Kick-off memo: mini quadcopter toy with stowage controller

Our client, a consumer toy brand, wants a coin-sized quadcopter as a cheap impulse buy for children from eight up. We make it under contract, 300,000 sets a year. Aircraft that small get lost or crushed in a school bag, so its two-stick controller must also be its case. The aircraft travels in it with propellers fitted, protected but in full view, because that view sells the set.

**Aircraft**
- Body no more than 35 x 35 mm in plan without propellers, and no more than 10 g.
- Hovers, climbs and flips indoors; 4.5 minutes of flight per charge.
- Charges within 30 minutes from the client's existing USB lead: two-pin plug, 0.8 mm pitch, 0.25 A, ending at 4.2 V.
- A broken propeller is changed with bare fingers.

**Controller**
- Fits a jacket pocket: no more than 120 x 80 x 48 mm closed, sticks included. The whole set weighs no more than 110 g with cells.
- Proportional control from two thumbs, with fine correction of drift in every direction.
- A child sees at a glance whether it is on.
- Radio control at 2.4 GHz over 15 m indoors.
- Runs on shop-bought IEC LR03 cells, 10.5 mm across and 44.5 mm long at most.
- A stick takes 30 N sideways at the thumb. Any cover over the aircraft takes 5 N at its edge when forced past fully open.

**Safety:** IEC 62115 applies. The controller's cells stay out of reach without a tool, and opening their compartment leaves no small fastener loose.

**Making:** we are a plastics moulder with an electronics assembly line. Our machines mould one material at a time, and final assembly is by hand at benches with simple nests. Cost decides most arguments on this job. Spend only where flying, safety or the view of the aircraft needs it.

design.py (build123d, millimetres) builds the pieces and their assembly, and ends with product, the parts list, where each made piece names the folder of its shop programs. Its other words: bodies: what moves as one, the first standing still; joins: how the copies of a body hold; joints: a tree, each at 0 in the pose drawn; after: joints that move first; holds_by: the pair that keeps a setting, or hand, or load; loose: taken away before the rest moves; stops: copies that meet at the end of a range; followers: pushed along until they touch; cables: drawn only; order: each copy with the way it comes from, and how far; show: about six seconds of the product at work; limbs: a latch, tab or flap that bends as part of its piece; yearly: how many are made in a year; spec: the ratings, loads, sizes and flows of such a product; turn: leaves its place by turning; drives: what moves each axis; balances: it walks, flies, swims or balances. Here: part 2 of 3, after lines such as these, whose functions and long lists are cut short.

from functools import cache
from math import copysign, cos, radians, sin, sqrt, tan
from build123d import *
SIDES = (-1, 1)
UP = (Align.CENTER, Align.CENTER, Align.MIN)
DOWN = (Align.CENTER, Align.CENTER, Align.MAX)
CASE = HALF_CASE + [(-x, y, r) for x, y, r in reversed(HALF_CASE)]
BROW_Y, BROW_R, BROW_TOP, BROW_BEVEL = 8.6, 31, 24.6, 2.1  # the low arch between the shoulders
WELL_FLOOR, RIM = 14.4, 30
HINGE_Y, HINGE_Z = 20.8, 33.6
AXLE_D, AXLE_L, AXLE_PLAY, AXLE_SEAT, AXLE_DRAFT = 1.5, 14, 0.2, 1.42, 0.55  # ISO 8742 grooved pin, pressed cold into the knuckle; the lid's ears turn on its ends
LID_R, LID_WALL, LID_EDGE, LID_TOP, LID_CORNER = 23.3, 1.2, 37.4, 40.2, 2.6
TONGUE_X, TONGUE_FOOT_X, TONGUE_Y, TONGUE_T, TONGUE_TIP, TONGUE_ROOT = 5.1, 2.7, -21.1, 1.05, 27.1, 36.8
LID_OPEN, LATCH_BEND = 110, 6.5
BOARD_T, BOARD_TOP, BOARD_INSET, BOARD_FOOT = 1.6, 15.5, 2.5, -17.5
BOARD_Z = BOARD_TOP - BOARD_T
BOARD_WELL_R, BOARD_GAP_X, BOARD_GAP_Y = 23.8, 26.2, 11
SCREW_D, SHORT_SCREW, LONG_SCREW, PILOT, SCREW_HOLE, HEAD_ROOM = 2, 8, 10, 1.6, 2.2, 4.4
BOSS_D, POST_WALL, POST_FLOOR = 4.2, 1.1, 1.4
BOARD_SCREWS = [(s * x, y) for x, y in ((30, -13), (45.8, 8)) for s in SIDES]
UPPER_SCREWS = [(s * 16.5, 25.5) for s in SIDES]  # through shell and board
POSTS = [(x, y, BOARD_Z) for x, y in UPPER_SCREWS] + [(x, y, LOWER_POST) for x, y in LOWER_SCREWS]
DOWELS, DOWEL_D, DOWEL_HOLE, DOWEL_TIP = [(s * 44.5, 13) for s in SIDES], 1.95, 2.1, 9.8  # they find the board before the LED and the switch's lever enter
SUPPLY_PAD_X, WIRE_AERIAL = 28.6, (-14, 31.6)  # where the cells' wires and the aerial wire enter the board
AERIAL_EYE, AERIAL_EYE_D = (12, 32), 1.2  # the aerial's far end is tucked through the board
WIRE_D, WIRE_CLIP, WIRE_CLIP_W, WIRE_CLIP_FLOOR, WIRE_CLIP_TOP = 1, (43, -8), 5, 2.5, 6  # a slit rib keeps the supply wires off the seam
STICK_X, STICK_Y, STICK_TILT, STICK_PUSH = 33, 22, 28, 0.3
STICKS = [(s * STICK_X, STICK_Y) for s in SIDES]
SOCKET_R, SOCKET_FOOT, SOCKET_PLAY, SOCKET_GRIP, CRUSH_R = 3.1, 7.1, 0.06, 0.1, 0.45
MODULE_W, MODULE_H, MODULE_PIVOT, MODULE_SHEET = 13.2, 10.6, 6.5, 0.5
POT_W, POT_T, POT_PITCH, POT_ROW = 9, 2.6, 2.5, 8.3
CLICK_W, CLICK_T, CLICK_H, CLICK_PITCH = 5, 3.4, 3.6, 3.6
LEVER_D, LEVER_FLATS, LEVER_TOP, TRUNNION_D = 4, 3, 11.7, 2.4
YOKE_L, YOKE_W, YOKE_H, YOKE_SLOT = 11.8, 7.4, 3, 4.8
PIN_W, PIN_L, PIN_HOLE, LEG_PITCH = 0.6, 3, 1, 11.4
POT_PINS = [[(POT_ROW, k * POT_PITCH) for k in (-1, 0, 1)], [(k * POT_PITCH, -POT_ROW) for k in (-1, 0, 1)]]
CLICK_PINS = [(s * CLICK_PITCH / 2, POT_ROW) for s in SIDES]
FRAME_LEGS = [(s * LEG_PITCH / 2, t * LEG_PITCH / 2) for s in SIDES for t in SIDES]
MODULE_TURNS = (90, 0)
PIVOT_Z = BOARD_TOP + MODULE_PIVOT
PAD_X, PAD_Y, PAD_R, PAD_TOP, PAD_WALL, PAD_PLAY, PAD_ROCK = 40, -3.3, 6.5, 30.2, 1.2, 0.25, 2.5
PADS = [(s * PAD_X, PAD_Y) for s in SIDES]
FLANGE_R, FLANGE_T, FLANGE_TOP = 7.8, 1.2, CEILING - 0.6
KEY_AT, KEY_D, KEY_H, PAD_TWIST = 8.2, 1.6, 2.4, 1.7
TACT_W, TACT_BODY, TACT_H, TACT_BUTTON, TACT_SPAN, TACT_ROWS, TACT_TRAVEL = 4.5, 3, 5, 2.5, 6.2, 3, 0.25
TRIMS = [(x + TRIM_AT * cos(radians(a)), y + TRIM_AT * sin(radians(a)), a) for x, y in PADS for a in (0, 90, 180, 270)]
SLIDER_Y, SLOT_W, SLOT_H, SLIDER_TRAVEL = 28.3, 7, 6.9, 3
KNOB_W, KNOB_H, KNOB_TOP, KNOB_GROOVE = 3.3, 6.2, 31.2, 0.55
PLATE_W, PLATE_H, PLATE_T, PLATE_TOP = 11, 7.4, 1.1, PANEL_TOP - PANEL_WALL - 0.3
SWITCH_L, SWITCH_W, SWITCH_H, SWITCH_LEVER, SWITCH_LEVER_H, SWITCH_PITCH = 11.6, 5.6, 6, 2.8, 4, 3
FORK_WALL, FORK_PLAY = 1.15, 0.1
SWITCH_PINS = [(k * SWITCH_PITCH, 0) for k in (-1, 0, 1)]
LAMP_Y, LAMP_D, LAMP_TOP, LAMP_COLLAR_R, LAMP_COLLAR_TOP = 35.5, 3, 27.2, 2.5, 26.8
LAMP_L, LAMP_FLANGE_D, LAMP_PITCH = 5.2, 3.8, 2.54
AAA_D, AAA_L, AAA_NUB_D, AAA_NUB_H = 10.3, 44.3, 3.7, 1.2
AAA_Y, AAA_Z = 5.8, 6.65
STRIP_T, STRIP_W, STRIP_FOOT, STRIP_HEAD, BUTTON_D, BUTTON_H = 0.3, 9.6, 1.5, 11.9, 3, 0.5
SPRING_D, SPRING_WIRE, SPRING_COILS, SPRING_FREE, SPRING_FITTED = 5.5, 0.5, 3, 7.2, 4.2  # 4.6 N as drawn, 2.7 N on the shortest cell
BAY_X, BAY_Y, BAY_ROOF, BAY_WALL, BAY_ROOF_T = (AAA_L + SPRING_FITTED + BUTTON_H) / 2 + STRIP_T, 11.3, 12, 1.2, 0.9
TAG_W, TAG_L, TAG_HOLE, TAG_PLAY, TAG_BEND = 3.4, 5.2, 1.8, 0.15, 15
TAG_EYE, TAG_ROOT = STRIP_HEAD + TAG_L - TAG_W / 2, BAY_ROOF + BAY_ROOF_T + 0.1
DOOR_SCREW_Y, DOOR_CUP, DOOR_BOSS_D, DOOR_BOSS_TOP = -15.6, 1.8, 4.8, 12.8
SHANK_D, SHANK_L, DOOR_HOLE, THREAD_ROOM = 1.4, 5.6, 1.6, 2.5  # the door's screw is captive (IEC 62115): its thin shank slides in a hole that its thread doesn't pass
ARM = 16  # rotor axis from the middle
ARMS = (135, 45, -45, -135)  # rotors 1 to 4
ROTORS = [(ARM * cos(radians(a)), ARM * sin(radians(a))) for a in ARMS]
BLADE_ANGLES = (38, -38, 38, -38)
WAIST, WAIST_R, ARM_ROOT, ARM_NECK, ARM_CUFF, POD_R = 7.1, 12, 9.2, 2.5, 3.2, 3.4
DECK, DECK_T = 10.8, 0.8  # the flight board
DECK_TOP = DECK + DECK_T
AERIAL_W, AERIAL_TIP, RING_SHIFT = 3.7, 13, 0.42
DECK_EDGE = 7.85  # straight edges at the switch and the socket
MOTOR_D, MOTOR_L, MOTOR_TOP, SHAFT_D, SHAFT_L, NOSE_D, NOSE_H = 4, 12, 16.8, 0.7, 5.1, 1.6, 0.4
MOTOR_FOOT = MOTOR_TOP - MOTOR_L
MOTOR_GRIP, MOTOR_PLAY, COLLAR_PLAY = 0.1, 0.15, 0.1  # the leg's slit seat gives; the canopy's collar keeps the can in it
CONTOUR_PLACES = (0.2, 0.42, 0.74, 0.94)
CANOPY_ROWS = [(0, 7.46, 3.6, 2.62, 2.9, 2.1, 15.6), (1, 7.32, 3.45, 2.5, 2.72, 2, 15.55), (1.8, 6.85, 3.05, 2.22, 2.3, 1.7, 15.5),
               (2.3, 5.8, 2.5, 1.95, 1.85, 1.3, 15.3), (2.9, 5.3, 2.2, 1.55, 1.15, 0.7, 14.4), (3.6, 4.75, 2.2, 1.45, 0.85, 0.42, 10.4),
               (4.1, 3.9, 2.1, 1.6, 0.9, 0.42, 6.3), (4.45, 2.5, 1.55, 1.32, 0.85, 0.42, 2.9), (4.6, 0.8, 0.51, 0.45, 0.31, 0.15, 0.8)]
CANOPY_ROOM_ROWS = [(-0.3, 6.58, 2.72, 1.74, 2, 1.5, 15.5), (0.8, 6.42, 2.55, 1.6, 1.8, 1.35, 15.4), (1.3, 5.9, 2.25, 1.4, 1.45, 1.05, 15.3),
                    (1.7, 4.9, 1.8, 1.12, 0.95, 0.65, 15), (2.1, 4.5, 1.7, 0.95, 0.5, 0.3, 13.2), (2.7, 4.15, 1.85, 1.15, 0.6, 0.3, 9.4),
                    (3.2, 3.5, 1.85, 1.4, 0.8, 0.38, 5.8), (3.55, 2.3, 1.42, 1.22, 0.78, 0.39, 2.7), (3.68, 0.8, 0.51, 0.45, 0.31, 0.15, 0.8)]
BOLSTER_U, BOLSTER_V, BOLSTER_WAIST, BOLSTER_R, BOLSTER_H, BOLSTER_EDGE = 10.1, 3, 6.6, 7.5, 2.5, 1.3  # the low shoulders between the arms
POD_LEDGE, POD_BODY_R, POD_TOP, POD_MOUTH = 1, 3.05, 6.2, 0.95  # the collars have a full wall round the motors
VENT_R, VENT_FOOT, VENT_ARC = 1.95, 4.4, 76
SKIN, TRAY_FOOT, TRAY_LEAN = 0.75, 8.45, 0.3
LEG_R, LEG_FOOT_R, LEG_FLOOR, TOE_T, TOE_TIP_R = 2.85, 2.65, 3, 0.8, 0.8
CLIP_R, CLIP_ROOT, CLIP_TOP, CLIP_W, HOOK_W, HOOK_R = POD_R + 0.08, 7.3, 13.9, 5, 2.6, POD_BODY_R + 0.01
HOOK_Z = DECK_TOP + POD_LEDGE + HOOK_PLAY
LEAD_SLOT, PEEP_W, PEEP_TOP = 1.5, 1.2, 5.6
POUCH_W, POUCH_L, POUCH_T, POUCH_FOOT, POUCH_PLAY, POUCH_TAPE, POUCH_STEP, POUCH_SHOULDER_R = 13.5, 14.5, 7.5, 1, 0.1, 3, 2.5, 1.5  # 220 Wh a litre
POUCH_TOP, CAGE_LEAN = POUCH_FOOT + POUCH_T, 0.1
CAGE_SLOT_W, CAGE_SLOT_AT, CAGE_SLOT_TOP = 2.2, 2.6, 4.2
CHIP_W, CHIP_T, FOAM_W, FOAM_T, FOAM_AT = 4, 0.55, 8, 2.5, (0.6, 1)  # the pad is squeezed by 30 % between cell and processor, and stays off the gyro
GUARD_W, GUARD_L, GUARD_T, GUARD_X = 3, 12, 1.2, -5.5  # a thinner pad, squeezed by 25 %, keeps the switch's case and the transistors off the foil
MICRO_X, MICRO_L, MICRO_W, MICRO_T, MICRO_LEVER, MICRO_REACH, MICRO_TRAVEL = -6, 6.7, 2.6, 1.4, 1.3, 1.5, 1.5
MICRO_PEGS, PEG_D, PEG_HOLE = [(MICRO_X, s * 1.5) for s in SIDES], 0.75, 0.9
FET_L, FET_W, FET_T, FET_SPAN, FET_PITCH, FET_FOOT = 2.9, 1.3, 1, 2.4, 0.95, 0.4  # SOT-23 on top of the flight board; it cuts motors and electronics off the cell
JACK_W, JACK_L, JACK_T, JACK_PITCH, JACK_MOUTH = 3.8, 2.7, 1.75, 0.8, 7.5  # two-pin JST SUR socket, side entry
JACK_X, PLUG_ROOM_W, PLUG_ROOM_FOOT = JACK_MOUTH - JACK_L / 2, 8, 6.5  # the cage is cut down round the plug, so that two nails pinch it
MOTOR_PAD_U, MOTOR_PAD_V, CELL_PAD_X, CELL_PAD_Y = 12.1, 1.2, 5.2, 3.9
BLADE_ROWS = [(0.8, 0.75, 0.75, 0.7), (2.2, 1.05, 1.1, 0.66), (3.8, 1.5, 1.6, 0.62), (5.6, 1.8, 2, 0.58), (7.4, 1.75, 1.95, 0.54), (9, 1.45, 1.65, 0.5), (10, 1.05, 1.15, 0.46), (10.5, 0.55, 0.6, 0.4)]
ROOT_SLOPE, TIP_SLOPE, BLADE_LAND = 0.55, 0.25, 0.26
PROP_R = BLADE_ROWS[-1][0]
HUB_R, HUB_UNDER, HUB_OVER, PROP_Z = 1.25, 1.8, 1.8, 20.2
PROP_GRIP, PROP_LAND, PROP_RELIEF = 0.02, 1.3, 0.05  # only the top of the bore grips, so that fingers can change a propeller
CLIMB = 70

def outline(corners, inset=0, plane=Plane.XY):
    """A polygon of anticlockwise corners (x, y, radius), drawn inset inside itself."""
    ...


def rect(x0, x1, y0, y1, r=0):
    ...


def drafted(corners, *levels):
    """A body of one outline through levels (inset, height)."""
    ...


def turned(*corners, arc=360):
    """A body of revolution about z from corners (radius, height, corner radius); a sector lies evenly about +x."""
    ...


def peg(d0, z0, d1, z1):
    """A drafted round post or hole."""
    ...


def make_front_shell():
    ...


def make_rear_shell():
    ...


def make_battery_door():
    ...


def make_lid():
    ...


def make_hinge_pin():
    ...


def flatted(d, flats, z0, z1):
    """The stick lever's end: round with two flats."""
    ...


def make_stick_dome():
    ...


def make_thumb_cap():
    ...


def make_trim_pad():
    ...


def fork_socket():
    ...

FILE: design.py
@cache
def make_slider():
    with BuildPart() as slider:
        add(drafted(rect(-PLATE_W / 2, PLATE_W / 2, -PLATE_H / 2, PLATE_H / 2, 0.5), (0, PLATE_TOP - PLATE_T), (0.02, PLATE_TOP)))
        add(drafted(rect(-KNOB_W / 2, KNOB_W / 2, -KNOB_H / 2, KNOB_H / 2, 0.45), (0, PLATE_TOP), (0.07, KNOB_TOP - 0.15), (0.2, KNOB_TOP)))
        with Locations(*[Location((s * KNOB_GROOVE, 0, KNOB_TOP), (90, 0, 0)) for s in SIDES]):
            Cylinder(KNOB_GROOVE / 2, KNOB_H + 1, mode=Mode.SUBTRACT)
        half = SWITCH_LEVER / 2 + FORK_WALL
        add(drafted(rect(-half, half, -half, half, 0.6), (0, BOARD_TOP + SWITCH_H), (-0.08, PLATE_TOP - PLATE_T)))  # fork
        add(fork_socket(), mode=Mode.SUBTRACT)
    return slider.part


# ---------------------------------------------------------------- main board and what is soldered to it

def module_places():
    return [Location((x, y, BOARD_TOP), (0, 0, turn)) for (x, y), turn in zip(STICKS, MODULE_TURNS)]


def main_board_outline():
    with BuildSketch() as board:
        add(outline(CASE, BOARD_INSET))
        with Locations((0, BROW_Y)):
            Circle(BROW_R - BOARD_INSET + 0.4)
        add(outline(rect(-60, 60, -40, BOARD_FOOT)), mode=Mode.SUBTRACT)
        Circle(BOARD_WELL_R, mode=Mode.SUBTRACT)
        add(outline(rect(-BOARD_GAP_X, BOARD_GAP_X, -40, BOARD_GAP_Y, 2)), mode=Mode.SUBTRACT)
        fillet(board.vertices().group_by(Axis.Y)[0], 1)
    return board.sketch


@cache
def make_main_board():
    with BuildPart() as board:
        extrude(main_board_outline(), BOARD_T, dir=(0, 0, 1))
        with Locations(*BOARD_SCREWS, *UPPER_SCREWS):
            Hole(SCREW_HOLE / 2)
        with Locations(*DOWELS):
            Hole(DOWEL_HOLE / 2)
        with Locations(AERIAL_EYE):
            Hole(AERIAL_EYE_D / 2)
        with Locations(*[Pos(Z=-BOARD_TOP) * place for place in module_places()]):
            with Locations(*POT_PINS[0], *POT_PINS[1], *CLICK_PINS, *FRAME_LEGS):
                Hole(PIN_HOLE / 2)
        with Locations(*[(x, SLIDER_Y + y) for x, y in SWITCH_PINS], *[(s * LAMP_PITCH / 2, LAMP_Y) for s in SIDES]):
            Hole(PIN_HOLE / 2)
    return board.part


@cache
def make_module_frame():
    with BuildPart() as frame:
        Box(MODULE_W, MODULE_W, MODULE_H, align=UP)
        with Locations((0, 0, 1.5)):
            Box(MODULE_W - 2 * MODULE_SHEET, MODULE_W - 2 * MODULE_SHEET, MODULE_H - 1.5 - MODULE_SHEET, align=UP, mode=Mode.SUBTRACT)
        gate = 2 * ((MODULE_H - MODULE_PIVOT) * tan(radians(STICK_TILT)) + LEVER_D / 2 / cos(radians(STICK_TILT)))  # its edges stop the lever
        with BuildSketch(Plane.XY.offset(MODULE_H)):
            RectangleRounded(gate + 0.02, gate + 0.02, 3.8)
        extrude(amount=-MODULE_SHEET, mode=Mode.SUBTRACT)
        for face in (Plane.YZ, Plane.XZ):  # the two potentiometers
            extrude(outline([(-POT_W / 2, 0), (POT_W / 2, 0), (POT_W / 2, MODULE_H, 4), (-POT_W / 2, MODULE_H, 4)], plane=face.offset(MODULE_W / 2)), POT_T, dir=face.z_dir)
        with Locations((0, (MODULE_W + CLICK_T) / 2)):
            Box(CLICK_W, CLICK_T, CLICK_H, align=UP)
        with Locations(Location((0, 0, MODULE_PIVOT), (0, 90, 0))):
            Cylinder(TRUNNION_D / 2 + 0.03, MODULE_W + 0.2, mode=Mode.SUBTRACT)
        with Locations(*POT_PINS[0], *POT_PINS[1], *CLICK_PINS, *FRAME_LEGS):
            Box(PIN_W, PIN_W, PIN_L, align=DOWN)
    return frame.part


@cache
def make_module_yoke():
    with BuildPart() as yoke:
        Box(YOKE_L, YOKE_W, YOKE_H)
        Cylinder(TRUNNION_D / 2, MODULE_W, rotation=(0, 90, 0))
        Box(YOKE_L - 2.4, YOKE_SLOT, YOKE_H, mode=Mode.SUBTRACT)
        with BuildSketch(Plane.XZ):  # the lever's pins sink in these slots when it is pressed
            with Locations((0, -STICK_PUSH / 2)):
                SlotCenterToCenter(STICK_PUSH, TRUNNION_D / 2 + 0.46, rotation=90)
        extrude(amount=YOKE_W / 2, both=True, mode=Mode.SUBTRACT)
    return yoke.part


@cache
def make_module_lever():
    with BuildPart() as lever:
        Cylinder(LEVER_D / 2 + 0.3, YOKE_SLOT - 0.1, rotation=(90, 0, 0))
        Cylinder(TRUNNION_D / 4 + 0.2, YOKE_W - 0.2, rotation=(90, 0, 0))
        Cylinder(LEVER_D / 2, SOCKET_FOOT - 0.5, align=UP)
        add(flatted(LEVER_D, LEVER_FLATS, SOCKET_FOOT - 0.5, LEVER_TOP))
        chamfer(lever.faces().sort_by(Axis.Z)[-1].edges(), 0.3)
    return lever.part


@cache
def make_trim_switch():
    with BuildPart() as body:
        Box(TACT_W, TACT_W, TACT_BODY, align=UP)
        with Locations((0, 0, TACT_BODY)):
            Cylinder(TACT_BUTTON / 2 + 0.05, 2 * (0.8 + TACT_TRAVEL), mode=Mode.SUBTRACT)
            with GridLocations(TACT_W - 1.1, TACT_W - 1.1, 2, 2):
                Cylinder(0.3, 0.2, align=UP)
        with GridLocations(0, TACT_ROWS, 1, 2):
            Box(TACT_SPAN, PIN_W, 0.3, align=UP)
    return body.part


@cache
def make_trim_button():
    with BuildPart() as button:
        with Locations((0, 0, TACT_H)):
            Cylinder(TACT_BUTTON / 2, TACT_H - TACT_BODY + 0.8, align=DOWN)
        chamfer(button.faces().sort_by(Axis.Z)[-1].edges(), 0.15)
    return button.part


@cache
def make_power_switch():
    with BuildPart() as body:
        Box(SWITCH_L, SWITCH_W, SWITCH_H, align=UP)
        with Locations((0, 0, SWITCH_H)):
            Box(SWITCH_LEVER + SLIDER_TRAVEL, SWITCH_LEVER + 0.1, 3, mode=Mode.SUBTRACT)
        with Locations(*SWITCH_PINS):
            Box(PIN_W, PIN_W, PIN_L, align=DOWN)
    return body.part


@cache
def make_power_lever():
    with BuildPart() as lever:
        with Locations((0, 0, SWITCH_H - 1.45)):
            Box(SWITCH_LEVER, SWITCH_LEVER, SWITCH_LEVER_H + 1.45, align=UP)
        chamfer(lever.faces().sort_by(Axis.Z)[-1].edges(), 0.3)
    return lever.part


@cache
def make_lamp():
    with BuildPart() as lamp:
        top = LAMP_TOP - BOARD_TOP
        flange = top - LAMP_L
        add(turned((0, 0), (LAMP_FLANGE_D / 2 - 0.1, 0), (LAMP_FLANGE_D / 2 - 0.1, flange - 0.5), (LAMP_FLANGE_D / 2, flange - 0.5), (LAMP_FLANGE_D / 2, flange + 0.2),
                   (LAMP_D / 2, flange + 0.2), (LAMP_D / 2, top, LAMP_D / 2 - 0.1), (0, top)))
        with GridLocations(LAMP_PITCH, 0, 2, 1):
            Box(0.5, 0.5, PIN_L, align=DOWN)
    return lamp.part


# ---------------------------------------------------------------- cells, contacts and screws

@cache
def make_aaa_cell():
    with BuildPart() as cell:
        shoulder = AAA_L - AAA_NUB_H
        add(turned((0, 0), (AAA_D / 2, 0, 0.4), (AAA_D / 2, shoulder, 0.4), (AAA_NUB_D / 2, shoulder), (AAA_NUB_D / 2, AAA_L), (0, AAA_L)))
    return cell.part


def contact_corners(poles):
    """A plate that spans the poles, with a solder tag."""
    half, tag = poles[-1] + STRIP_W / 2, TAG_W / 2
    right = [(half, STRIP_FOOT, 0.6), (half, STRIP_HEAD, 0.6), (tag, STRIP_HEAD, 0), (tag, STRIP_HEAD + TAG_L, 0.6)]
    return right + [(-x, y, r) for x, y, r in reversed(right)]


def contact_blank(poles):
    """A plate across the cells' ends, flat in x and y; each pole's embossed button meets a cell's nub or centres a spring."""
    with BuildPart() as plate:
        with BuildSketch():
            add(outline(contact_corners(poles)))
            with Locations((0, TAG_EYE)):
                Circle(TAG_HOLE / 2, mode=Mode.SUBTRACT)
        extrude(amount=STRIP_T)
        with Locations(*[(x, AAA_Z) for x in poles]):
            add(peg(BUTTON_D + 2 * BUTTON_H, STRIP_T, BUTTON_D, STRIP_T + BUTTON_H))
            add(peg(BUTTON_D + 2 * BUTTON_H, 0, BUTTON_D, BUTTON_H), mode=Mode.SUBTRACT)
    return plate.part


def contact(poles):
    """The plate as fitted: behind the bay's roof its tag is bent over, and holds it."""
    flat, allowance = contact_blank(poles), radians(TAG_BEND) * 1.5 * STRIP_T
    bend = Axis((0, TAG_ROOT, -STRIP_T), (-1, 0, 0))
    tag = Pos(0, -allowance) * flat.split(Plane.XZ.offset(-TAG_ROOT - allowance), Keep.BOTTOM)
    with BuildPart() as plate:
        split(flat, Plane.XZ.offset(-TAG_ROOT), Keep.TOP)
        revolve(plate.faces().sort_by(Axis.Y)[-1], bend, TAG_BEND)
        add(tag.rotate(bend, TAG_BEND))
    return plate.part


@cache
def make_end_contact():
    return contact([0])


@cache
def make_bridge_contact():
    return contact([-AAA_Y, AAA_Y])


@cache
def make_cell_spring():
    with BuildPart() as spring:
        Cylinder(SPRING_D / 2, SPRING_FITTED, align=UP)
        Hole(SPRING_D / 2 - SPRING_WIRE)
    return spring.part


def tapping_screw(length, *shank):
    """A pan-head screw; shank is its outline (radius, height) from the tip up, if that isn't the usual one."""
    with BuildPart() as screw:
        shank = shank or [(0.2, -length), (SCREW_D / 2, 1.6 - length), (SCREW_D / 2, 0)]
        add(turned((0, -length), *shank, (1.9, 0), (1.9, 0.96), (1.3, 1.66), (0, 1.66)))
        with Locations((0, 0, 1.66)):
            Box(2, 0.45, 1.8, mode=Mode.SUBTRACT)
            Box(0.45, 2, 1.8, mode=Mode.SUBTRACT)
    return screw.part


@cache
def make_short_screw():
    return tapping_screw(SHORT_SCREW)


@cache
def make_long_screw():
    return tapping_screw(LONG_SCREW)


@cache
def make_captive_screw():
    return tapping_screw(LONG_SCREW, (SHANK_D / 2, -LONG_SCREW), (SCREW_D / 2, 0.4 - LONG_SCREW), (SCREW_D / 2, -SHANK_L), (SHANK_D / 2, -SHANK_L), (SHANK_D / 2, 0))


# ---------------------------------------------------------------- aircraft

def on_arm(u, v, arm):
    return tuple(Vector(u, v).rotate(Axis.Z, arm))[:2]


def cross_corners():
    """The X of board and cradle, out to the rotor axes."""
    corners = []
    for arm in sorted(ARMS):
        corners += [(*on_arm(u, v, arm), r) for u, v, r in ((ARM_ROOT, -ARM_NECK, 5), (ARM - 0.4, -ARM_CUFF, 0), (ARM - 0.4, ARM_CUFF, 0), (ARM_ROOT, ARM_NECK, 5))]
        corners.append((*on_arm(WAIST, 0, arm + 45), WAIST_R))
    return corners


def contour(z, waist, *arm_sizes):
    """One level line of the canopy."""
    *widths, reach = arm_sizes
    root = waist / sqrt(2)
    flank = [(root + f * (reach - root), v) for f, v in zip(CONTOUR_PLACES, widths)]
    quarter = [(u, -v) for u, v in flank] + [(reach, 0)] + flank[::-1] + [(root, root)]
    points = [(*on_arm(u, v, arm), z) for arm in sorted(ARMS) for u, v in quarter]
    points = points[len(flank):] + points[:len(flank)]  # the seam lies inside a pod
    return Face(Wire([Edge.make_spline(points, periodic=True, parameters=list(range(len(points) + 1)))]))


def flowing(rows):
    """A smooth body through contours, with one eased in between each two."""
    steps = [[q - p for p, q in zip(a, b)] for a, b in zip(rows, rows[1:])]
    slopes = [steps[0], *([2 * p * q / (p + q) if p * q > 0 else 0 for p, q in zip(a, b)] for a, b in zip(steps, steps[1:])), steps[-1]]
    fine = [rows[0]]
    for a, b, leave, arrive in zip(rows, rows[1:], slopes, slopes[1:]):
        fine += [[(p + q) / 2 + (m - n) / 8 for p, q, m, n in zip(a, b, leave, arrive)], b]
    with BuildPart() as body:
        loft([contour(*row) for row in fine])
    return body.part


def bolsters():
    """The four hollow-sided shoulders, which end in a step at the root of each arm."""
    corners = []
    for arm in sorted(ARMS):
        corners += [(*on_arm(BOLSTER_U, s * BOLSTER_V, arm), BOLSTER_EDGE + 0.3) for s in SIDES] + [(*on_arm(BOLSTER_WAIST, 0, arm + 45), BOLSTER_R)]
    with BuildPart() as body:
        add(drafted(corners, (0, 0), (0.08, BOLSTER_H)))
        fillet(body.edges().group_by(Axis.Z)[-1], BOLSTER_EDGE)
    return body.part


@cache
def canopy_skin():
    with BuildPart() as skin:
        add(flowing(CANOPY_ROWS))
        add(bolsters())
        with PolarLocations(ARM, 4, 45):
            add(turned((0, 0), (POD_R, 0), (POD_R - 0.02, POD_LEDGE), (POD_BODY_R, POD_LEDGE), (POD_BODY_R - 0.07, POD_TOP, 1.1), (0, POD_TOP)))
        vent = turned((VENT_R, VENT_FOOT), (POD_R, VENT_FOOT), (POD_R, POD_TOP + 0.1), (VENT_R - 0.03, POD_TOP + 0.1), arc=VENT_ARC)
        with PolarLocations(ARM, 4, 45):
            with PolarLocations(0, 2):
                add(vent, mode=Mode.SUBTRACT)
            add(peg(2 * POD_MOUTH, MOTOR_TOP - DECK_TOP - 0.1, 2 * POD_MOUTH + 0.05, POD_TOP + 0.1), mode=Mode.SUBTRACT)
    return skin.part


@cache
def canopy_room():
    with BuildPart() as room:
        add(flowing(CANOPY_ROOM_ROWS))
        bore, top = (MOTOR_D + COLLAR_PLAY) / 2, MOTOR_TOP - DECK_TOP
        with PolarLocations(ARM, 4, 45):
            add(turned((0, -0.5), (bore + 0.35, -0.5), (bore + 0.35, 0), (bore + 0.05, 0.35), (bore, top), (0, top)))
    return room.part


@cache
def make_canopy():
    with BuildPart() as canopy:
        add(canopy_skin())
        add(canopy_room(), mode=Mode.SUBTRACT)
    return canopy.part


def flight_board_outline():
    with BuildSketch() as board:
        add(outline(cross_corners()))
        with PolarLocations(ARM - RING_SHIFT, 4, 45):  # the rings stand back from the clips' hooks
            Circle(POD_R)
        add(outline(rect(-AERIAL_W / 2, AERIAL_W / 2, 0, AERIAL_TIP, 0.6)))
        Rectangle(2 * DECK_EDGE, PLUG_ROOM_W)
        fillet(board.vertices().filter_by(lambda v: abs(abs(v.X) - AERIAL_W / 2) < 0.01 and v.Y < AERIAL_TIP - 2), 0.5)
    return board.sketch


@cache
def make_flight_board():
    with BuildPart() as board:
        extrude(flight_board_outline(), DECK_T, dir=(0, 0, 1))
        with Locations(*ROTORS):
            Hole((MOTOR_D + MOTOR_PLAY) / 2)
        with Locations(*MICRO_PEGS):
            Hole(PEG_HOLE / 2)
    return board.part


def cage():
    return rect(-POUCH_L / 2 - POUCH_PLAY, POUCH_L / 2 + POUCH_PLAY, -POUCH_W / 2 - POUCH_PLAY, POUCH_W / 2 + POUCH_PLAY, 0.6)


def hook_window():
    """The opening under a clip's hook."""
    with BuildPart() as window:
        add(drafted(rect(1, CLIP_R + 2, -HOOK_W / 2, HOOK_W / 2), (-0.12, CLIP_ROOT - 1.5), (0, HOOK_Z)))
        add(turned((0, LEG_FLOOR - SKIN), (LEG_FOOT_R, LEG_FLOOR - SKIN), (LEG_R, DECK), (LEG_R + 0.05, HOOK_Z), (0, HOOK_Z)), mode=Mode.SUBTRACT)
    return window.part


def clip():
    """Two sprung posts and a hooked bar that closes over the canopy's pod."""
    with BuildPart() as body:
        add(turned((LEG_R - 0.4, CLIP_ROOT - 0.8), (CLIP_R + SKIN, CLIP_ROOT + 0.1, 0.6), (CLIP_R + SKIN + 0.06, DECK), (CLIP_R + SKIN + 0.02, CLIP_TOP, 0.3), (CLIP_R + 0.05, CLIP_TOP),
                   (CLIP_R, CLIP_ROOT + SKIN), (LEG_R - 0.4, CLIP_ROOT + SKIN), arc=180))
        add(drafted(rect(0, CLIP_R + 2, -CLIP_W / 2, CLIP_W / 2), (0.08, CLIP_ROOT - 1), (0, DECK), (0.08, CLIP_TOP + 0.1)), mode=Mode.INTERSECT)
        add(hook_window(), mode=Mode.SUBTRACT)
        with BuildPart():
            add(turned((HOOK_R, HOOK_Z), (CLIP_R + 0.2, HOOK_Z), (CLIP_R + 0.2, CLIP_TOP - 0.1), (CLIP_R + 0.05, CLIP_TOP - 0.1), (HOOK_R, HOOK_Z + 0.25), arc=90))
            add(drafted(rect(0, CLIP_R + 2, -HOOK_W / 2, HOOK_W / 2), (0.05, HOOK_Z), (0.08, CLIP_TOP)), mode=Mode.INTERSECT)
    return body.part


def leg():
    """A motor's leg with its crossed toes and its clip."""
    with BuildPart() as body:
        toe = drafted(rect(0.5 - LEG_FOOT_R, LEG_FOOT_R - 0.5, -TOE_T / 2, TOE_T / 2), (0.03, 0), (-0.03, LEG_FLOOR - 0.3))
        for turn in (-45, 45):
            add(toe, rotation=(0, 0, turn))
        add(turned((0, 0), (TOE_TIP_R, 0, 0.5), (LEG_FOOT_R - 0.55, LEG_FLOOR - 0.3), (0, LEG_FLOOR - 0.3)), mode=Mode.INTERSECT)
        add(turned((0, LEG_FLOOR - SKIN), (LEG_FOOT_R, LEG_FLOOR - SKIN, 0.6), (LEG_R, DECK), (0, DECK)))
        add(clip())
        add(drafted(rect(MOTOR_D / 2 - 0.6, POD_R, -PEEP_W / 2, PEEP_W / 2), (-0.06, LEG_FLOOR - SKIN - 0.1), (0, PEEP_TOP)), mode=Mode.SUBTRACT)  # vent at the motor's end cap
    return body.part


def leg_room():
    """The motor's seat, the room for its leads below, and their slot up to the arm."""
    with BuildPart() as room:
        bore = (MOTOR_D - MOTOR_GRIP) / 2
        add(turned((0, LEG_FLOOR), (bore - 0.5, LEG_FLOOR), (bore - 0.45, MOTOR_FOOT), (bore, MOTOR_FOOT), (bore, MOTOR_FOOT + 2.8), (bore + 0.1, DECK - 0.3), (bore + 0.3, DECK), (0, DECK)))
        add(drafted(rect(-LEG_R - 0.6, 0, -LEAD_SLOT / 2, LEAD_SLOT / 2), (0, LEG_FLOOR), (-0.15, DECK)))
    return room.part


@cache
def cradle_room():
    with BuildPart() as room:
        add(drafted(cross_corners(), (SKIN + TRAY_LEAN, TRAY_FOOT + SKIN), (SKIN, DECK)))
        with Locations(*ROTORS):
            add(peg(2 * LEG_R - 0.1, TRAY_FOOT, 2 * LEG_R - 0.25, DECK), mode=Mode.SUBTRACT)
        add(drafted(cage(), (0, POUCH_FOOT), (-CAGE_LEAN, DECK)))
        with PolarLocations(ARM, 4, 45):
            add(leg_room())
        add(drafted(rect(-WAIST - 1.6, 0, -MICRO_L / 2 - 0.2, MICRO_L / 2 + 0.2), (0, DECK - MICRO_T - 0.2), (-0.05, DECK)))  # notch for the switch
        add(drafted(rect(0, WAIST + 1.6, -PLUG_ROOM_W / 2, PLUG_ROOM_W / 2), (0.4, PLUG_ROOM_FOOT), (0, DECK)))  # room round the charge plug
    return room.part


@cache
def make_cradle():
    with BuildPart() as cradle:
        add(drafted(cross_corners(), (TRAY_LEAN + 0.02, TRAY_FOOT), (0.02, DECK)))
        add(drafted(cage(), (-SKIN, POUCH_FOOT - SKIN), (-SKIN - CAGE_LEAN, DECK)))
        with PolarLocations(ARM, 4, 45):
            add(leg())
        add(cradle_room(), mode=Mode.SUBTRACT)
        for s in SIDES:  # slots in the ends and sides of the cell's cage
            for t in SIDES:
                a, b = t * CAGE_SLOT_AT - CAGE_SLOT_W / 2, t * CAGE_SLOT_AT + CAGE_SLOT_W / 2
                add(drafted(rect(a, b, s * (POUCH_W / 2 - 1.5), s * (POUCH_W / 2 + 1.6)), (-0.1, 0), (0, CAGE_SLOT_TOP)), mode=Mode.SUBTRACT)
                add(drafted(rect(s * (POUCH_L / 2 - 1.5), s * (POUCH_L / 2 + 1.6), a, b), (-0.1, 0), (0, CAGE_SLOT_TOP)), mode=Mode.SUBTRACT)
    return cradle.part


def blade_slope(r):
    return ROOT_SLOPE + (TIP_SLOPE - ROOT_SLOPE) * r / PROP_R


def blade_section(hand, r, ahead, behind, thick):
    """A cambered section at radius r; hand is 1 for a propeller that turns anticlockwise."""
    with BuildSketch(Plane.YZ.offset(r)) as section:
        at = lambda y, lift: (hand * y, y * blade_slope(r) + lift)
        land, middle = BLADE_LAND / 2, (ahead - behind) / 2
        with BuildLine():
            ThreePointArc(at(ahead, land), at(middle, thick - land + 0.02), at(-behind, land))
            Polyline(at(-behind, land), at(-behind, -land), at(ahead, -land), at(ahead, land))
        make_face()
    return section.sketch


def propeller(hand):
    with BuildPart() as prop:
        blade = loft([blade_section(hand, *row) for row in BLADE_ROWS], mode=Mode.PRIVATE)
        add(turned((0, -HUB_UNDER), (HUB_R - 0.2, -HUB_UNDER), (HUB_R, -0.9), (HUB_R, HUB_OVER, 0.7), (0, HUB_OVER)))
        with PolarLocations(0, 2):
            add(blade)
        add(hub_bore(), mode=Mode.SUBTRACT)
    return prop.part

def hub_bore():
    """It narrows upward: lead-in, a guide that just clears the shaft, and the land that grips."""
    bore, guide, land = (SHAFT_D - PROP_GRIP) / 2, (SHAFT_D + PROP_RELIEF) / 2, HUB_OVER - PROP_LAND
    return turned((0, -HUB_UNDER), (guide + 0.15, -HUB_UNDER), (guide, 0.3 - HUB_UNDER), (guide, land - 0.2), (bore, land), (bore, HUB_OVER), (0, HUB_OVER))


@cache
def make_propeller_a():
    return propeller(-1)


@cache
def make_propeller_b():
    return propeller(1)


@cache
def make_motor_can():
    with BuildPart() as can:
        add(turned((0, 0.3 - MOTOR_L), (MOTOR_D / 2 - 0.3, 0.3 - MOTOR_L), (MOTOR_D / 2 - 0.3, -MOTOR_L), (MOTOR_D / 2, -MOTOR_L), (MOTOR_D / 2, 0, 0.3), (NOSE_D / 2, 0), (NOSE_D / 2, NOSE_H), (0, NOSE_H)))
        with Locations((0, 0, NOSE_H)):
            Hole(SHAFT_D / 2 + 0.02, MOTOR_L - 0.6)
    return can.part


@cache
def make_motor_shaft():
    with BuildPart() as shaft:
        with Locations((0, 0, SHAFT_L)):
            Cylinder(SHAFT_D / 2, SHAFT_L + MOTOR_L - 1.05, align=DOWN)
        chamfer(shaft.edges().group_by(Axis.Z)[-1], 0.08)
    return shaft.part


@cache
def make_flight_cell():
    end, shoulder, step = POUCH_L / 2, POUCH_L / 2 - POUCH_TAPE, POUCH_T - POUCH_STEP
    with BuildPart() as pouch:
        Box(POUCH_L, POUCH_W, POUCH_T, align=UP)
        fillet(pouch.edges().filter_by(Axis.X), 1.2)
        with BuildSketch(Plane.XZ):  # the taped end with the protection circuit is thinner
            add(outline([(shoulder, step), (end, step), (end, POUCH_T + 1), (shoulder - 3, POUCH_T + 1), (shoulder - 3, POUCH_T), (shoulder, POUCH_T, POUCH_SHOULDER_R)]))
        extrude(amount=POUCH_W, both=True, mode=Mode.SUBTRACT)
    return pouch.part


def pad_corners(width, length):
    return rect(-width / 2, width / 2, -length / 2, length / 2, 0.8)


@cache
def make_foam_pad():
    with BuildPart() as pad:
        extrude(outline(pad_corners(FOAM_W, FOAM_W)), FOAM_T, dir=(0, 0, 1))
    return pad.part


@cache
def make_switch_pad():
    with BuildPart() as pad:
        extrude(outline(pad_corners(GUARD_W, GUARD_L)), GUARD_T, dir=(0, 0, 1))
    return pad.part


@cache
def make_processor():
    with BuildPart() as chip:
        Box(CHIP_W, CHIP_W, CHIP_T, align=DOWN)
    return chip.part


@cache
def make_flight_transistor():
    with BuildPart() as transistor:
        Box(FET_L, FET_W, FET_T, align=UP)
        with Locations((-FET_PITCH, -FET_SPAN / 4), (FET_PITCH, -FET_SPAN / 4), (0, FET_SPAN / 4)):
            Box(FET_FOOT, FET_SPAN / 2, 0.15, align=UP)
    return transistor.part


@cache
def make_flight_switch():
    with BuildPart() as body:
        Box(MICRO_W, MICRO_L, MICRO_T, align=DOWN)
        with Locations((-MICRO_W / 2, 0, -MICRO_T / 2)):
            Box(2.4, MICRO_LEVER + MICRO_TRAVEL, 0.9, mode=Mode.SUBTRACT)
        with Locations(*[(0, y) for _, y in MICRO_PEGS]):
            Cylinder(PEG_D / 2, 0.5, align=UP)
    return body.part


@cache
def make_flight_lever():
    with BuildPart() as lever:
        with Locations((-MICRO_W / 2 + (1.15 - MICRO_REACH) / 2, 0, -MICRO_T / 2)):
            Box(MICRO_REACH + 1.15, MICRO_LEVER, 0.8)
    return lever.part


@cache
def make_charge_socket():
    with BuildPart() as socket:
        Box(JACK_L, JACK_W, JACK_T, align=DOWN)
        with Locations((0.4, 0, -JACK_T / 2)):
            Box(JACK_L - 0.8, JACK_W - 1, JACK_T - 0.7, mode=Mode.SUBTRACT)
            with GridLocations(0, JACK_PITCH, 1, 2):
                with Locations((-0.3, 0)):
                    Box(JACK_L - 1.2, 0.3, 0.3)
    return socket.part


if __name__ == "__main__":
    aircraft = Pos(0, 0, WELL_FLOOR)
    deck = aircraft * Pos(0, 0, DECK)
    left_module, right_module = module_places()
    pivot = Pos(0, 0, MODULE_PIVOT)
    left_lever, right_lever = left_module * pivot * Rot(0, -STICK_TILT, 0), right_module * pivot
    motors = [aircraft * Pos(x, y, MOTOR_TOP) for x, y in ROTORS]
    props = [aircraft * Location((x, y, PROP_Z), (0, 0, a)) for (x, y), a in zip(ROTORS, BLADE_ANGLES)]
    trims = [Location((x, y, BOARD_TOP), (0, 0, a)) for x, y, a in TRIMS]
    assembly = Compound(children=[
        Location() * make_front_shell(),  # Front shell-1
        Location() * make_rear_shell(),  # Rear shell-1
        Location() * make_battery_door(),  # Battery door-1
        Location() * make_lid(),  # Lid-1
        Location((0, HINGE_Y, HINGE_Z), (0, 90, 0)) * make_hinge_pin(),  # Hinge pin-1
        Pos(0, 0, BOARD_Z) * make_main_board(),  # Main board-1
        *[place * make_module_frame() for place in (left_module, right_module)],  # Stick module
        *[place * pivot * make_module_yoke() for place in (left_module, right_module)],  # Stick yoke
        *[place * make_module_lever() for place in (left_lever, right_lever)],  # Stick lever
        *[place * make_stick_dome() for place in (left_lever, right_lever)],  # Stick dome
        *[place * make_thumb_cap() for place in (left_lever, right_lever)],  # Thumb cap
        *[Pos(x, y) * make_trim_pad() for x, y in PADS],  # Trim pad
        *[place * make_trim_switch() for place in trims],  # Trim switch
        *[place * make_trim_button() for place in trims],  # Trim button
        Pos(0, SLIDER_Y, BOARD_TOP) * make_power_switch(),  # Power switch-1
        Pos(-SLIDER_TRAVEL / 2, SLIDER_Y, BOARD_TOP) * make_power_lever(),  # Power lever-1
        Pos(-SLIDER_TRAVEL / 2, SLIDER_Y) * make_slider(),  # Slider-1
        Pos(0, LAMP_Y, BOARD_TOP) * make_lamp(),  # Power LED-1
        *[Location((s * (BAY_X - STRIP_T - SPRING_FITTED), s * AAA_Y, AAA_Z), (0, -s * 90, 0)) * make_aaa_cell() for s in SIDES],  # AAA cell
        *[Location((s * (BAY_X - STRIP_T), s * AAA_Y, AAA_Z), (0, -s * 90, 0)) * make_cell_spring() for s in SIDES],  # Cell spring
        *[Location(Plane((BAY_X, s * AAA_Y, 0), (0, -1, 0), (-1, 0, 0))) * make_end_contact() for s in SIDES],  # End contact
        Location(Plane((-BAY_X, 0, 0), (0, 1, 0), (1, 0, 0))) * make_bridge_contact(),  # Bridge contact-1
        *[Location((x, y, BOARD_Z), (180, 0, 0)) * make_short_screw() for x, y in BOARD_SCREWS],  # Board screw
        *[Location((x, y, top - POST_FLOOR), (180, 0, 0)) * make_long_screw() for x, y, top in POSTS],  # Case screw
        Location((0, DOOR_SCREW_Y, DOOR_CUP), (180, 0, 0)) * make_captive_screw(),  # Door screw-1
        aircraft * make_cradle(),  # Cradle-1
        deck * make_flight_board(),  # Flight board-1
        aircraft * Pos(0, 0, DECK_TOP) * make_canopy(),  # Canopy-1
        *[place * make_motor_can() for place in motors],  # Motor can
        *[place * make_motor_shaft() for place in motors],  # Motor shaft
        *[place * make_propeller_a() for place in props[0::2]],  # Propeller A
        *[place * make_propeller_b() for place in props[1::2]],  # Propeller B
        aircraft * Pos(0, 0, POUCH_FOOT) * make_flight_cell(),  # Flight cell-1
        aircraft * Pos(*FOAM_AT, POUCH_TOP) * make_foam_pad(),  # Foam pad-1
        aircraft * Pos(GUARD_X, 0, POUCH_TOP) * make_switch_pad(),  # Switch pad-1
        deck * make_processor(),  # Flight processor-1
        deck * Pos(0, 0, DECK_T) * make_flight_transistor(),  # Flight transistor-1
        deck * Pos(MICRO_X, 0) * make_flight_switch(),  # Flight switch-1
        deck * Pos(MICRO_X, MICRO_TRAVEL / 2) * make_flight_lever(),  # Flight switch lever-1
        deck * Pos(JACK_X, 0) * make_charge_socket(),  # Charge socket-1
    ])


def numbered(piece, count):
    return [f"{piece}-{k + 1}" for k in range(count)]


def stowed(x, y, z):
    """A point of the aircraft as it stands in the well."""
    return [x, y, WELL_FLOOR + z]


def spin(turns):
    return {f"rotor {k}": 360 * turns for k in (1, 2, 3, 4)}


def motor_lead(arm, side, colour):
    """From the motor's end cap, up the slot in its leg, to a pad under the arm."""
    at = lambda u, v, z: stowed(*on_arm(u, side * v, arm), z)
    inward = [*on_arm(-1, 0, arm), 0]
    return {"d": 0.35, "finish": f"{colour} plastic", "through": [
        ["aircraft", at(ARM - 0.3, 0.35, MOTOR_FOOT + 0.3), [0, 0, -1]], ["aircraft", at(ARM - 1.35, 0.35, LEG_FLOOR + 0.7), inward], ["aircraft", at(ARM - 2.4, 0.35, MOTOR_FOOT + 0.3), [0, 0, 1]],
        ["aircraft", at(ARM - 2.45, 0.35, TRAY_FOOT), [0, 0, 1]], ["aircraft", at(MOTOR_PAD_U, MOTOR_PAD_V, DECK), [inward[0], inward[1], 1]]]}


def cell_lead(side, colour):
    """Out along the cell's taped end and back up to its hole: long enough to solder with the cell folded out beside the board."""
    step, lane, bend = POUCH_TOP - POUCH_STEP, (POUCH_L - POUCH_TAPE) / 2, POUCH_W / 2 - 1
    at = lambda x, y, z, *way: ["aircraft", stowed(x, side * y, z), list(way)]
    return {"d": 0.7, "finish": f"{colour} plastic", "through": [
        at(lane, 1.2, step, 0, side, 0.8), at(lane, CELL_PAD_Y, step + 0.7, 0, side, 0), at(lane, bend, step + 2, 0, 0, 1), at(CELL_PAD_X, CELL_PAD_Y, DECK, 0, -side * 0.4, 1)]}


def supply_wire(side, colour, lane):
    """From a contact's tag, round the end of the bay and through the clip, to the main board; the loop beyond the clip lets the shells lie side by side."""
    at = lambda x, y, z, *way: ["controller", [x, y, z], list(way)]
    tag, eye, (clip_x, clip_y), low = BAY_X - STRIP_T / 2, TAG_EYE + TAG_HOLE / 2, WIRE_CLIP, WIRE_CLIP_FLOOR + (lane + 0.55) * WIRE_D
    return {"d": WIRE_D, "finish": f"{colour} plastic", "through": [
        at(tag + (eye - TAG_ROOT) * sin(radians(TAG_BEND)), side * AAA_Y, eye, -0.3, -1, 1), at(tag - lane, -BAY_Y, 17.5 + 1.5 * lane, 0, -1, -0.2), at(tag - 2 * lane, -BAY_Y - 6 - lane, 11, 0, -0.2, -1),
        at(SUPPLY_PAD_X + 1, -BAY_Y - 6.5 - 1.5 * lane, 5 + 1.5 * lane, 1, 0, 0), at(clip_x - 5, clip_y - 6.5, low + 0.3 * lane, 1, 0.2, 0),
        at(clip_x, clip_y - 1.5, low, 0, 1, 0), at(clip_x, clip_y + 1.5, low, 0, 1, 0), at(clip_x, 9 + 8 * lane, low + 1 + lane, 0, 1, 0), at(clip_x - 5, 14 + 8 * lane, 5 + 2 * lane, -1, 0, 0),
        at(SUPPLY_PAD_X + 3, side * AAA_Y + 7, 6 + 2 * lane, -0.4, -1, 0), at(SUPPLY_PAD_X, side * AAA_Y, BOARD_Z, 0, 0, 1)]}


def aerial_wire():
    """It hangs under the main board, and its far end is tucked up through a hole."""
    middle = [(a + b) / 2 for a, b in zip(WIRE_AERIAL, AERIAL_EYE)]
    at = lambda xy, z, *way: ["controller", [*xy, z], list(way)]
    return {"d": 0.9, "finish": "white plastic", "through": [at(WIRE_AERIAL, BOARD_Z, 0, 0, -1), at((WIRE_AERIAL[0] + 3, middle[1]), BOARD_Z - 3, 1, 0, 0),
                                                             at((AERIAL_EYE[0] - 3, middle[1]), BOARD_Z - 3, 1, 0, 0), at(AERIAL_EYE, BOARD_Z, 0, 0, 1), at(AERIAL_EYE, BOARD_TOP, 0, 0, 1)]}


TRIM_NAMES = [f"{side} trim {way}" for side in ("left", "right") for way in ("right", "up", "left", "down")]
LEFT_PIVOT, RIGHT_PIVOT = ([x, y, PIVOT_Z] for x, y in STICKS)
THROTTLE_WAY = [0, -sin(radians(STICK_TILT)), cos(radians(STICK_TILT))]
PROPELLERS = ["Propeller A-1", "Propeller B-1", "Propeller A-2", "Propeller B-2"]
ABOVE, BELOW = [0, 0, 1], [0, 0, -1]
FREED = {"lid": LID_OPEN, "flight.slide": CLIMB / 2}
WHITE, BLUE = "#f1f1ee plastic", "#1592d4 plastic"
MOTOR = "coreless motor 4 x 12, shaft 0.7, 3.7 V, 0.07 mN m at 60000 rpm and 0.4 A, 0.25 mN m at stall"
MODULE = "joystick module 13 mm, two 10k potentiometers and push switch, centring springs; friction pad instead on the throttle's axis"
TACT = "tactile switch 4.5 x 4.5 x 5, surface mount with J leads, 1.6 N"
POWER = "slide switch SPDT, 11.6 x 5.6, 3 mm travel, lever 4, 0.5 A"
MICRO = "slide switch SPDT PCM12, 6.7 x 2.6, 1.5 mm travel, surface mount"
product = {
    "name": "Mini quadcopter with stowage controller",
    "yearly": 300000,
    "pieces": {
        "Front shell": {"folder": "front_shell", "material": "ABS", "finish": WHITE},
        "Rear shell": {"folder": "rear_shell", "material": "ABS", "finish": WHITE},
        "Battery door": {"folder": "battery_door", "material": "ABS", "finish": WHITE},
        "Lid": {"folder": "lid", "material": "PC", "finish": "clear"},
        "Hinge pin": {"bought": f"grooved pin {AXLE_D} x {AXLE_L}, ISO 8742, centre third grooved to 1.6", "material": "steel, nickel plated", "finish": "nickel", "grams": 0.19},
        "Stick dome": {"folder": "stick_dome", "material": "ABS", "finish": BLUE},
        "Thumb cap": {"folder": "thumb_cap", "material": "ABS", "finish": BLUE},
        "Trim pad": {"folder": "trim_pad", "material": "ABS", "finish": BLUE},
        "Slider": {"folder": "slider", "material": "ABS", "finish": BLUE},
        "Main board": {"folder": "main_board", "material": "FR4", "finish": "#17552f plastic"},
        "End contact": {"folder": "end_contact", "material": "steel DC01", "finish": "nickel"},
        "Bridge contact": {"folder": "bridge_contact", "material": "steel DC01", "finish": "nickel"},
        "Cell spring": {"folder": "cell_spring", "material": "spring steel", "finish": "nickel"},
        "Canopy": {"folder": "canopy", "material": "ABS", "finish": "#2b8bc8 plastic"},
        "Cradle": {"folder": "cradle", "material": "PP", "finish": WHITE},
        "Propeller A": {"folder": "propeller_a", "material": "PA6", "finish": WHITE},
        "Propeller B": {"folder": "propeller_b", "material": "PA6", "finish": WHITE},
        "Flight board": {"folder": "flight_board", "material": "FR4", "finish": "#17552f plastic"},
        "Foam pad": {"folder": "foam_pad", "material": "foam", "finish": "black foam"},
        "Switch pad": {"folder": "switch_pad", "material": "foam", "finish": "black foam"},
        "Motor can": {"bought": MOTOR, "material": "steel, nickel plated", "finish": "nickel", "grams": 0.71},
        "Motor shaft": {"bought": MOTOR, "material": "stainless steel", "finish": "steel", "grams": 0.05},
        "Flight cell": {"bought": "lithium polymer pouch cell 7.5 x 13.5 x 14.5, 3.7 V, 80 mAh, 25C, 4C charge, two leads, taped, with protection circuit that trips at 4 A", "material": "foil pouch, lithium polymer", "finish": "silver foil", "grams": 2.3},
        "Flight processor": {"bought": "microcontroller STM32F031G6U6, QFN-28 4 x 4", "material": "epoxy", "finish": "black plastic", "grams": 0.03},
        "Flight transistor": {"bought": "P-channel MOSFET, SOT-23, 12 V, 4 A, at most 0.06 ohm at 2.5 V on the gate", "material": "epoxy", "finish": "black plastic", "grams": 0.01},
        "Flight switch": {"bought": MICRO, "material": "stainless steel", "finish": "steel", "grams": 0.08},
        "Flight switch lever": {"bought": MICRO, "material": "pa6", "finish": "#c9b36a plastic", "grams": 0.01},
        "Charge socket": {"bought": "wire-to-board socket SM02B-SURS-TF, 2 pins, 0.8 mm pitch, 0.5 A, surface mount", "material": "pa6", "finish": "#ece6d2 plastic", "grams": 0.04},
        "Stick module": {"bought": MODULE, "material": "steel", "finish": "zinc steel", "grams": 3.4},
        "Stick yoke": {"bought": MODULE, "material": "pom", "finish": WHITE, "grams": 0.3},
        "Stick lever": {"bought": MODULE, "material": "pom", "finish": "black plastic", "grams": 0.3},
        "Trim switch": {"bought": TACT, "material": "pa6", "finish": "black plastic", "grams": 0.12},
        "Trim button": {"bought": TACT, "material": "pom", "finish": "grey plastic", "grams": 0.02},
        "Power switch": {"bought": POWER, "material": "zinc steel", "finish": "zinc steel", "grams": 0.8},
        "Power lever": {"bought": POWER, "material": "pom", "finish": "black plastic", "grams": 0.08},
        "Power LED": {"bought": "light-emitting diode 3 mm, red, 2 V 5 mA, on a nylon spacer", "material": "epoxy", "finish": "#51423c plastic", "grams": 0.15},
        "AAA cell": {"bought": "CELL AAA", "grams": 11.5},
        "Board screw": {"bought": f"TAPPING {SCREW_D}x{SHORT_SCREW}"},
        "Door screw": {"bought": f"captive pan-head screw for plastics {SCREW_D} x {LONG_SCREW}, shank {SHANK_D}", "material": "steel", "finish": "zinc steel", "grams": 0.28,
                       "threads": [{"male": True, "d": SCREW_D, "pitch": -0.8, "from": [0, 0, -SHANK_L], "to": [0, 0, -LONG_SCREW]}]},
        "Case screw": {"bought": f"TAPPING {SCREW_D}x{LONG_SCREW}"},
    },
    "bodies": {
        "controller": ["Front shell-1", "Hinge pin-1"],
        "lid": ["Lid-1"],
        "left yoke": ["Stick yoke-1"], "left stick": ["Stick lever-1", "Stick dome-1", "Thumb cap-1"],
        "right yoke": ["Stick yoke-2"], "right stick": ["Stick lever-2", "Stick dome-2", "Thumb cap-2"],
        "left pad": ["Trim pad-1"], "right pad": ["Trim pad-2"],
        **{name: [button] for name, button in zip(TRIM_NAMES, numbered("Trim button", 8))},
        "slider": ["Slider-1", "Power lever-1"],
        "aircraft": ["Cradle-1", "Flight board-1", "Canopy-1", *numbered("Motor can", 4), "Flight cell-1", "Foam pad-1", "Switch pad-1", "Flight processor-1", "Flight transistor-1", "Flight switch-1", "Charge socket-1"],
        "flight lever": ["Flight switch lever-1"],
        **{f"rotor {k + 1}": [f"Motor shaft-{k + 1}", prop] for k, prop in enumerate(PROPELLERS)},
    },
    "joins": [
        *[[part, "Main board-1", "solder"] for part in (*numbered("Stick module", 2), *numbered("Trim switch", 8), "Power switch-1", "Power LED-1")],
        *[[f"Stick dome-{k}", f"{other}-{k}", how] for k in (1, 2) for other, how in (("Stick lever", "press"), ("Thumb cap", "glue"))],
        ["Hinge pin-1", "Front shell-1", "press"],
        ["Cell spring-1", "Bridge contact-1", "solder"], ["Cell spring-2", "End contact-2", "solder"],
        *[[plate, "Rear shell-1", "stake"] for plate in ("End contact-1", "End contact-2", "Bridge contact-1")],
        *[[part, "Flight board-1", "solder"] for part in ("Flight processor-1", "Flight transistor-1", "Flight switch-1", "Charge socket-1")],
        *[[can, "Cradle-1", "press"] for can in numbered("Motor can", 4)],
        ["Canopy-1", "Cradle-1", "snap"],
        *[[pad, "Flight cell-1", "glue"] for pad in ("Foam pad-1", "Switch pad-1")],
        *[[prop, f"Motor shaft-{k + 1}", "press"] for k, prop in enumerate(PROPELLERS)],
    ],
    # Tongue and crown strip bend along their length, to 1.5 % strain
    "limbs": [{"name": "catch", "of": "Lid-1", "box": [[-TONGUE_X - 0.5, -LID_R - 1, TONGUE_TIP - 0.5], [TONGUE_X + 0.5, TONGUE_Y + TONGUE_T + 0.3, TONGUE_ROOT - 0.8]],
               "at": [0, TONGUE_Y + TONGUE_T / 2, TONGUE_ROOT], "axis": [1, 0, 0], "range": [0, LATCH_BEND]}],
    "joints": [
        {"name": "lid", "type": "hinge", "on": "controller", "moves": "lid", "at": [0, HINGE_Y, HINGE_Z], "axis": [-1, 0, 0], "range": [0, LID_OPEN], "after": {"catch": LATCH_BEND}, "holds_by": "hand"},
        {"name": "yaw", "type": "hinge", "on": "controller", "moves": "left yoke", "at": LEFT_PIVOT, "axis": [0, 1, 0], "range": [-STICK_TILT, STICK_TILT], "after": {"throttle.turn": STICK_TILT}, "holds_by": ["Stick module-1", "Stick yoke-1"]},
        {"name": "throttle", "type": "turn-slide", "on": "left yoke", "moves": "left stick", "at": LEFT_PIVOT, "axis": BELOW, "about": [-1, 0, 0], "range": {"turn": [0, 2 * STICK_TILT], "slide": [0, STICK_PUSH]}, "holds_by": ["Stick yoke-1", "Stick lever-1"]},
        {"name": "pitch", "type": "hinge", "on": "controller", "moves": "right yoke", "at": RIGHT_PIVOT, "axis": [-1, 0, 0], "range": [-STICK_TILT, STICK_TILT], "holds_by": ["Stick module-2", "Stick yoke-2"]},
        {"name": "roll", "type": "turn-slide", "on": "right yoke", "moves": "right stick", "at": RIGHT_PIVOT, "axis": BELOW, "about": [0, 1, 0], "range": {"turn": [-STICK_TILT, STICK_TILT], "slide": [0, STICK_PUSH]}, "holds_by": ["Stick yoke-2", "Stick lever-2"]},
        *[{"name": f"{side} pad", "type": "ball", "on": "controller", "moves": f"{side} pad", "at": [x, y, FLANGE_TOP], "axis": ABOVE, "range": {"tilt": [-PAD_ROCK, PAD_ROCK], "lean": [-PAD_ROCK, PAD_ROCK], "turn": [-PAD_TWIST, PAD_TWIST]}, "holds_by": "hand"}
          for side, (x, y) in zip(("left", "right"), PADS)],
        *[{"name": name, "type": "slide", "on": "controller", "moves": name, "at": [x, y, BOARD_TOP + TACT_H], "axis": BELOW, "range": [0, TACT_TRAVEL]} for name, (x, y, _) in zip(TRIM_NAMES, TRIMS)],
        {"name": "power", "type": "slide", "on": "controller", "moves": "slider", "at": [0, SLIDER_Y, BOARD_TOP + SWITCH_H], "axis": [1, 0, 0], "range": [0, SLIDER_TRAVEL], "holds_by": ["Power switch-1", "Power lever-1"]},
        {"name": "flight", "type": "turn-slide", "on": "controller", "moves": "aircraft", "at": stowed(0, 0, DECK), "axis": ABOVE, "about": [1, 0, 0], "range": {"slide": [0, CLIMB], "turn": [0, 360]}, "loose": True, "after": FREED},
        {"name": "flight switch", "type": "slide", "on": "aircraft", "moves": "flight lever", "at": stowed(MICRO_X, 0, DECK - MICRO_T / 2), "axis": [0, -1, 0], "range": [0, MICRO_TRAVEL], "holds_by": ["Flight switch-1", "Flight switch lever-1"]},
        *[{"name": f"rotor {k + 1}", "type": "hinge", "on": "aircraft", "moves": f"rotor {k + 1}", "at": stowed(x, y, MOTOR_TOP), "axis": ABOVE if k % 2 else BELOW, "after": FREED} for k, (x, y) in enumerate(ROTORS)],
    ],
    "stops": [{"joint": "lid", "at": LID_OPEN, "between": ["Lid-1", "Front shell-1"]}],
    "followers": [{"joint": name, "between": [f"Trim button-{k + 1}", f"Trim pad-{k // 4 + 1}"], "toward": -1} for k, name in enumerate(TRIM_NAMES)],
    "drives": [{"joint": f"rotor {k}", "by": [f"Motor can-{k}", f"Motor shaft-{k}"], "rated": 0.00007, "peak": 0.00025, "speed": 360000, "brake": False} for k in (1, 2, 3, 4)],
    "balances": True,
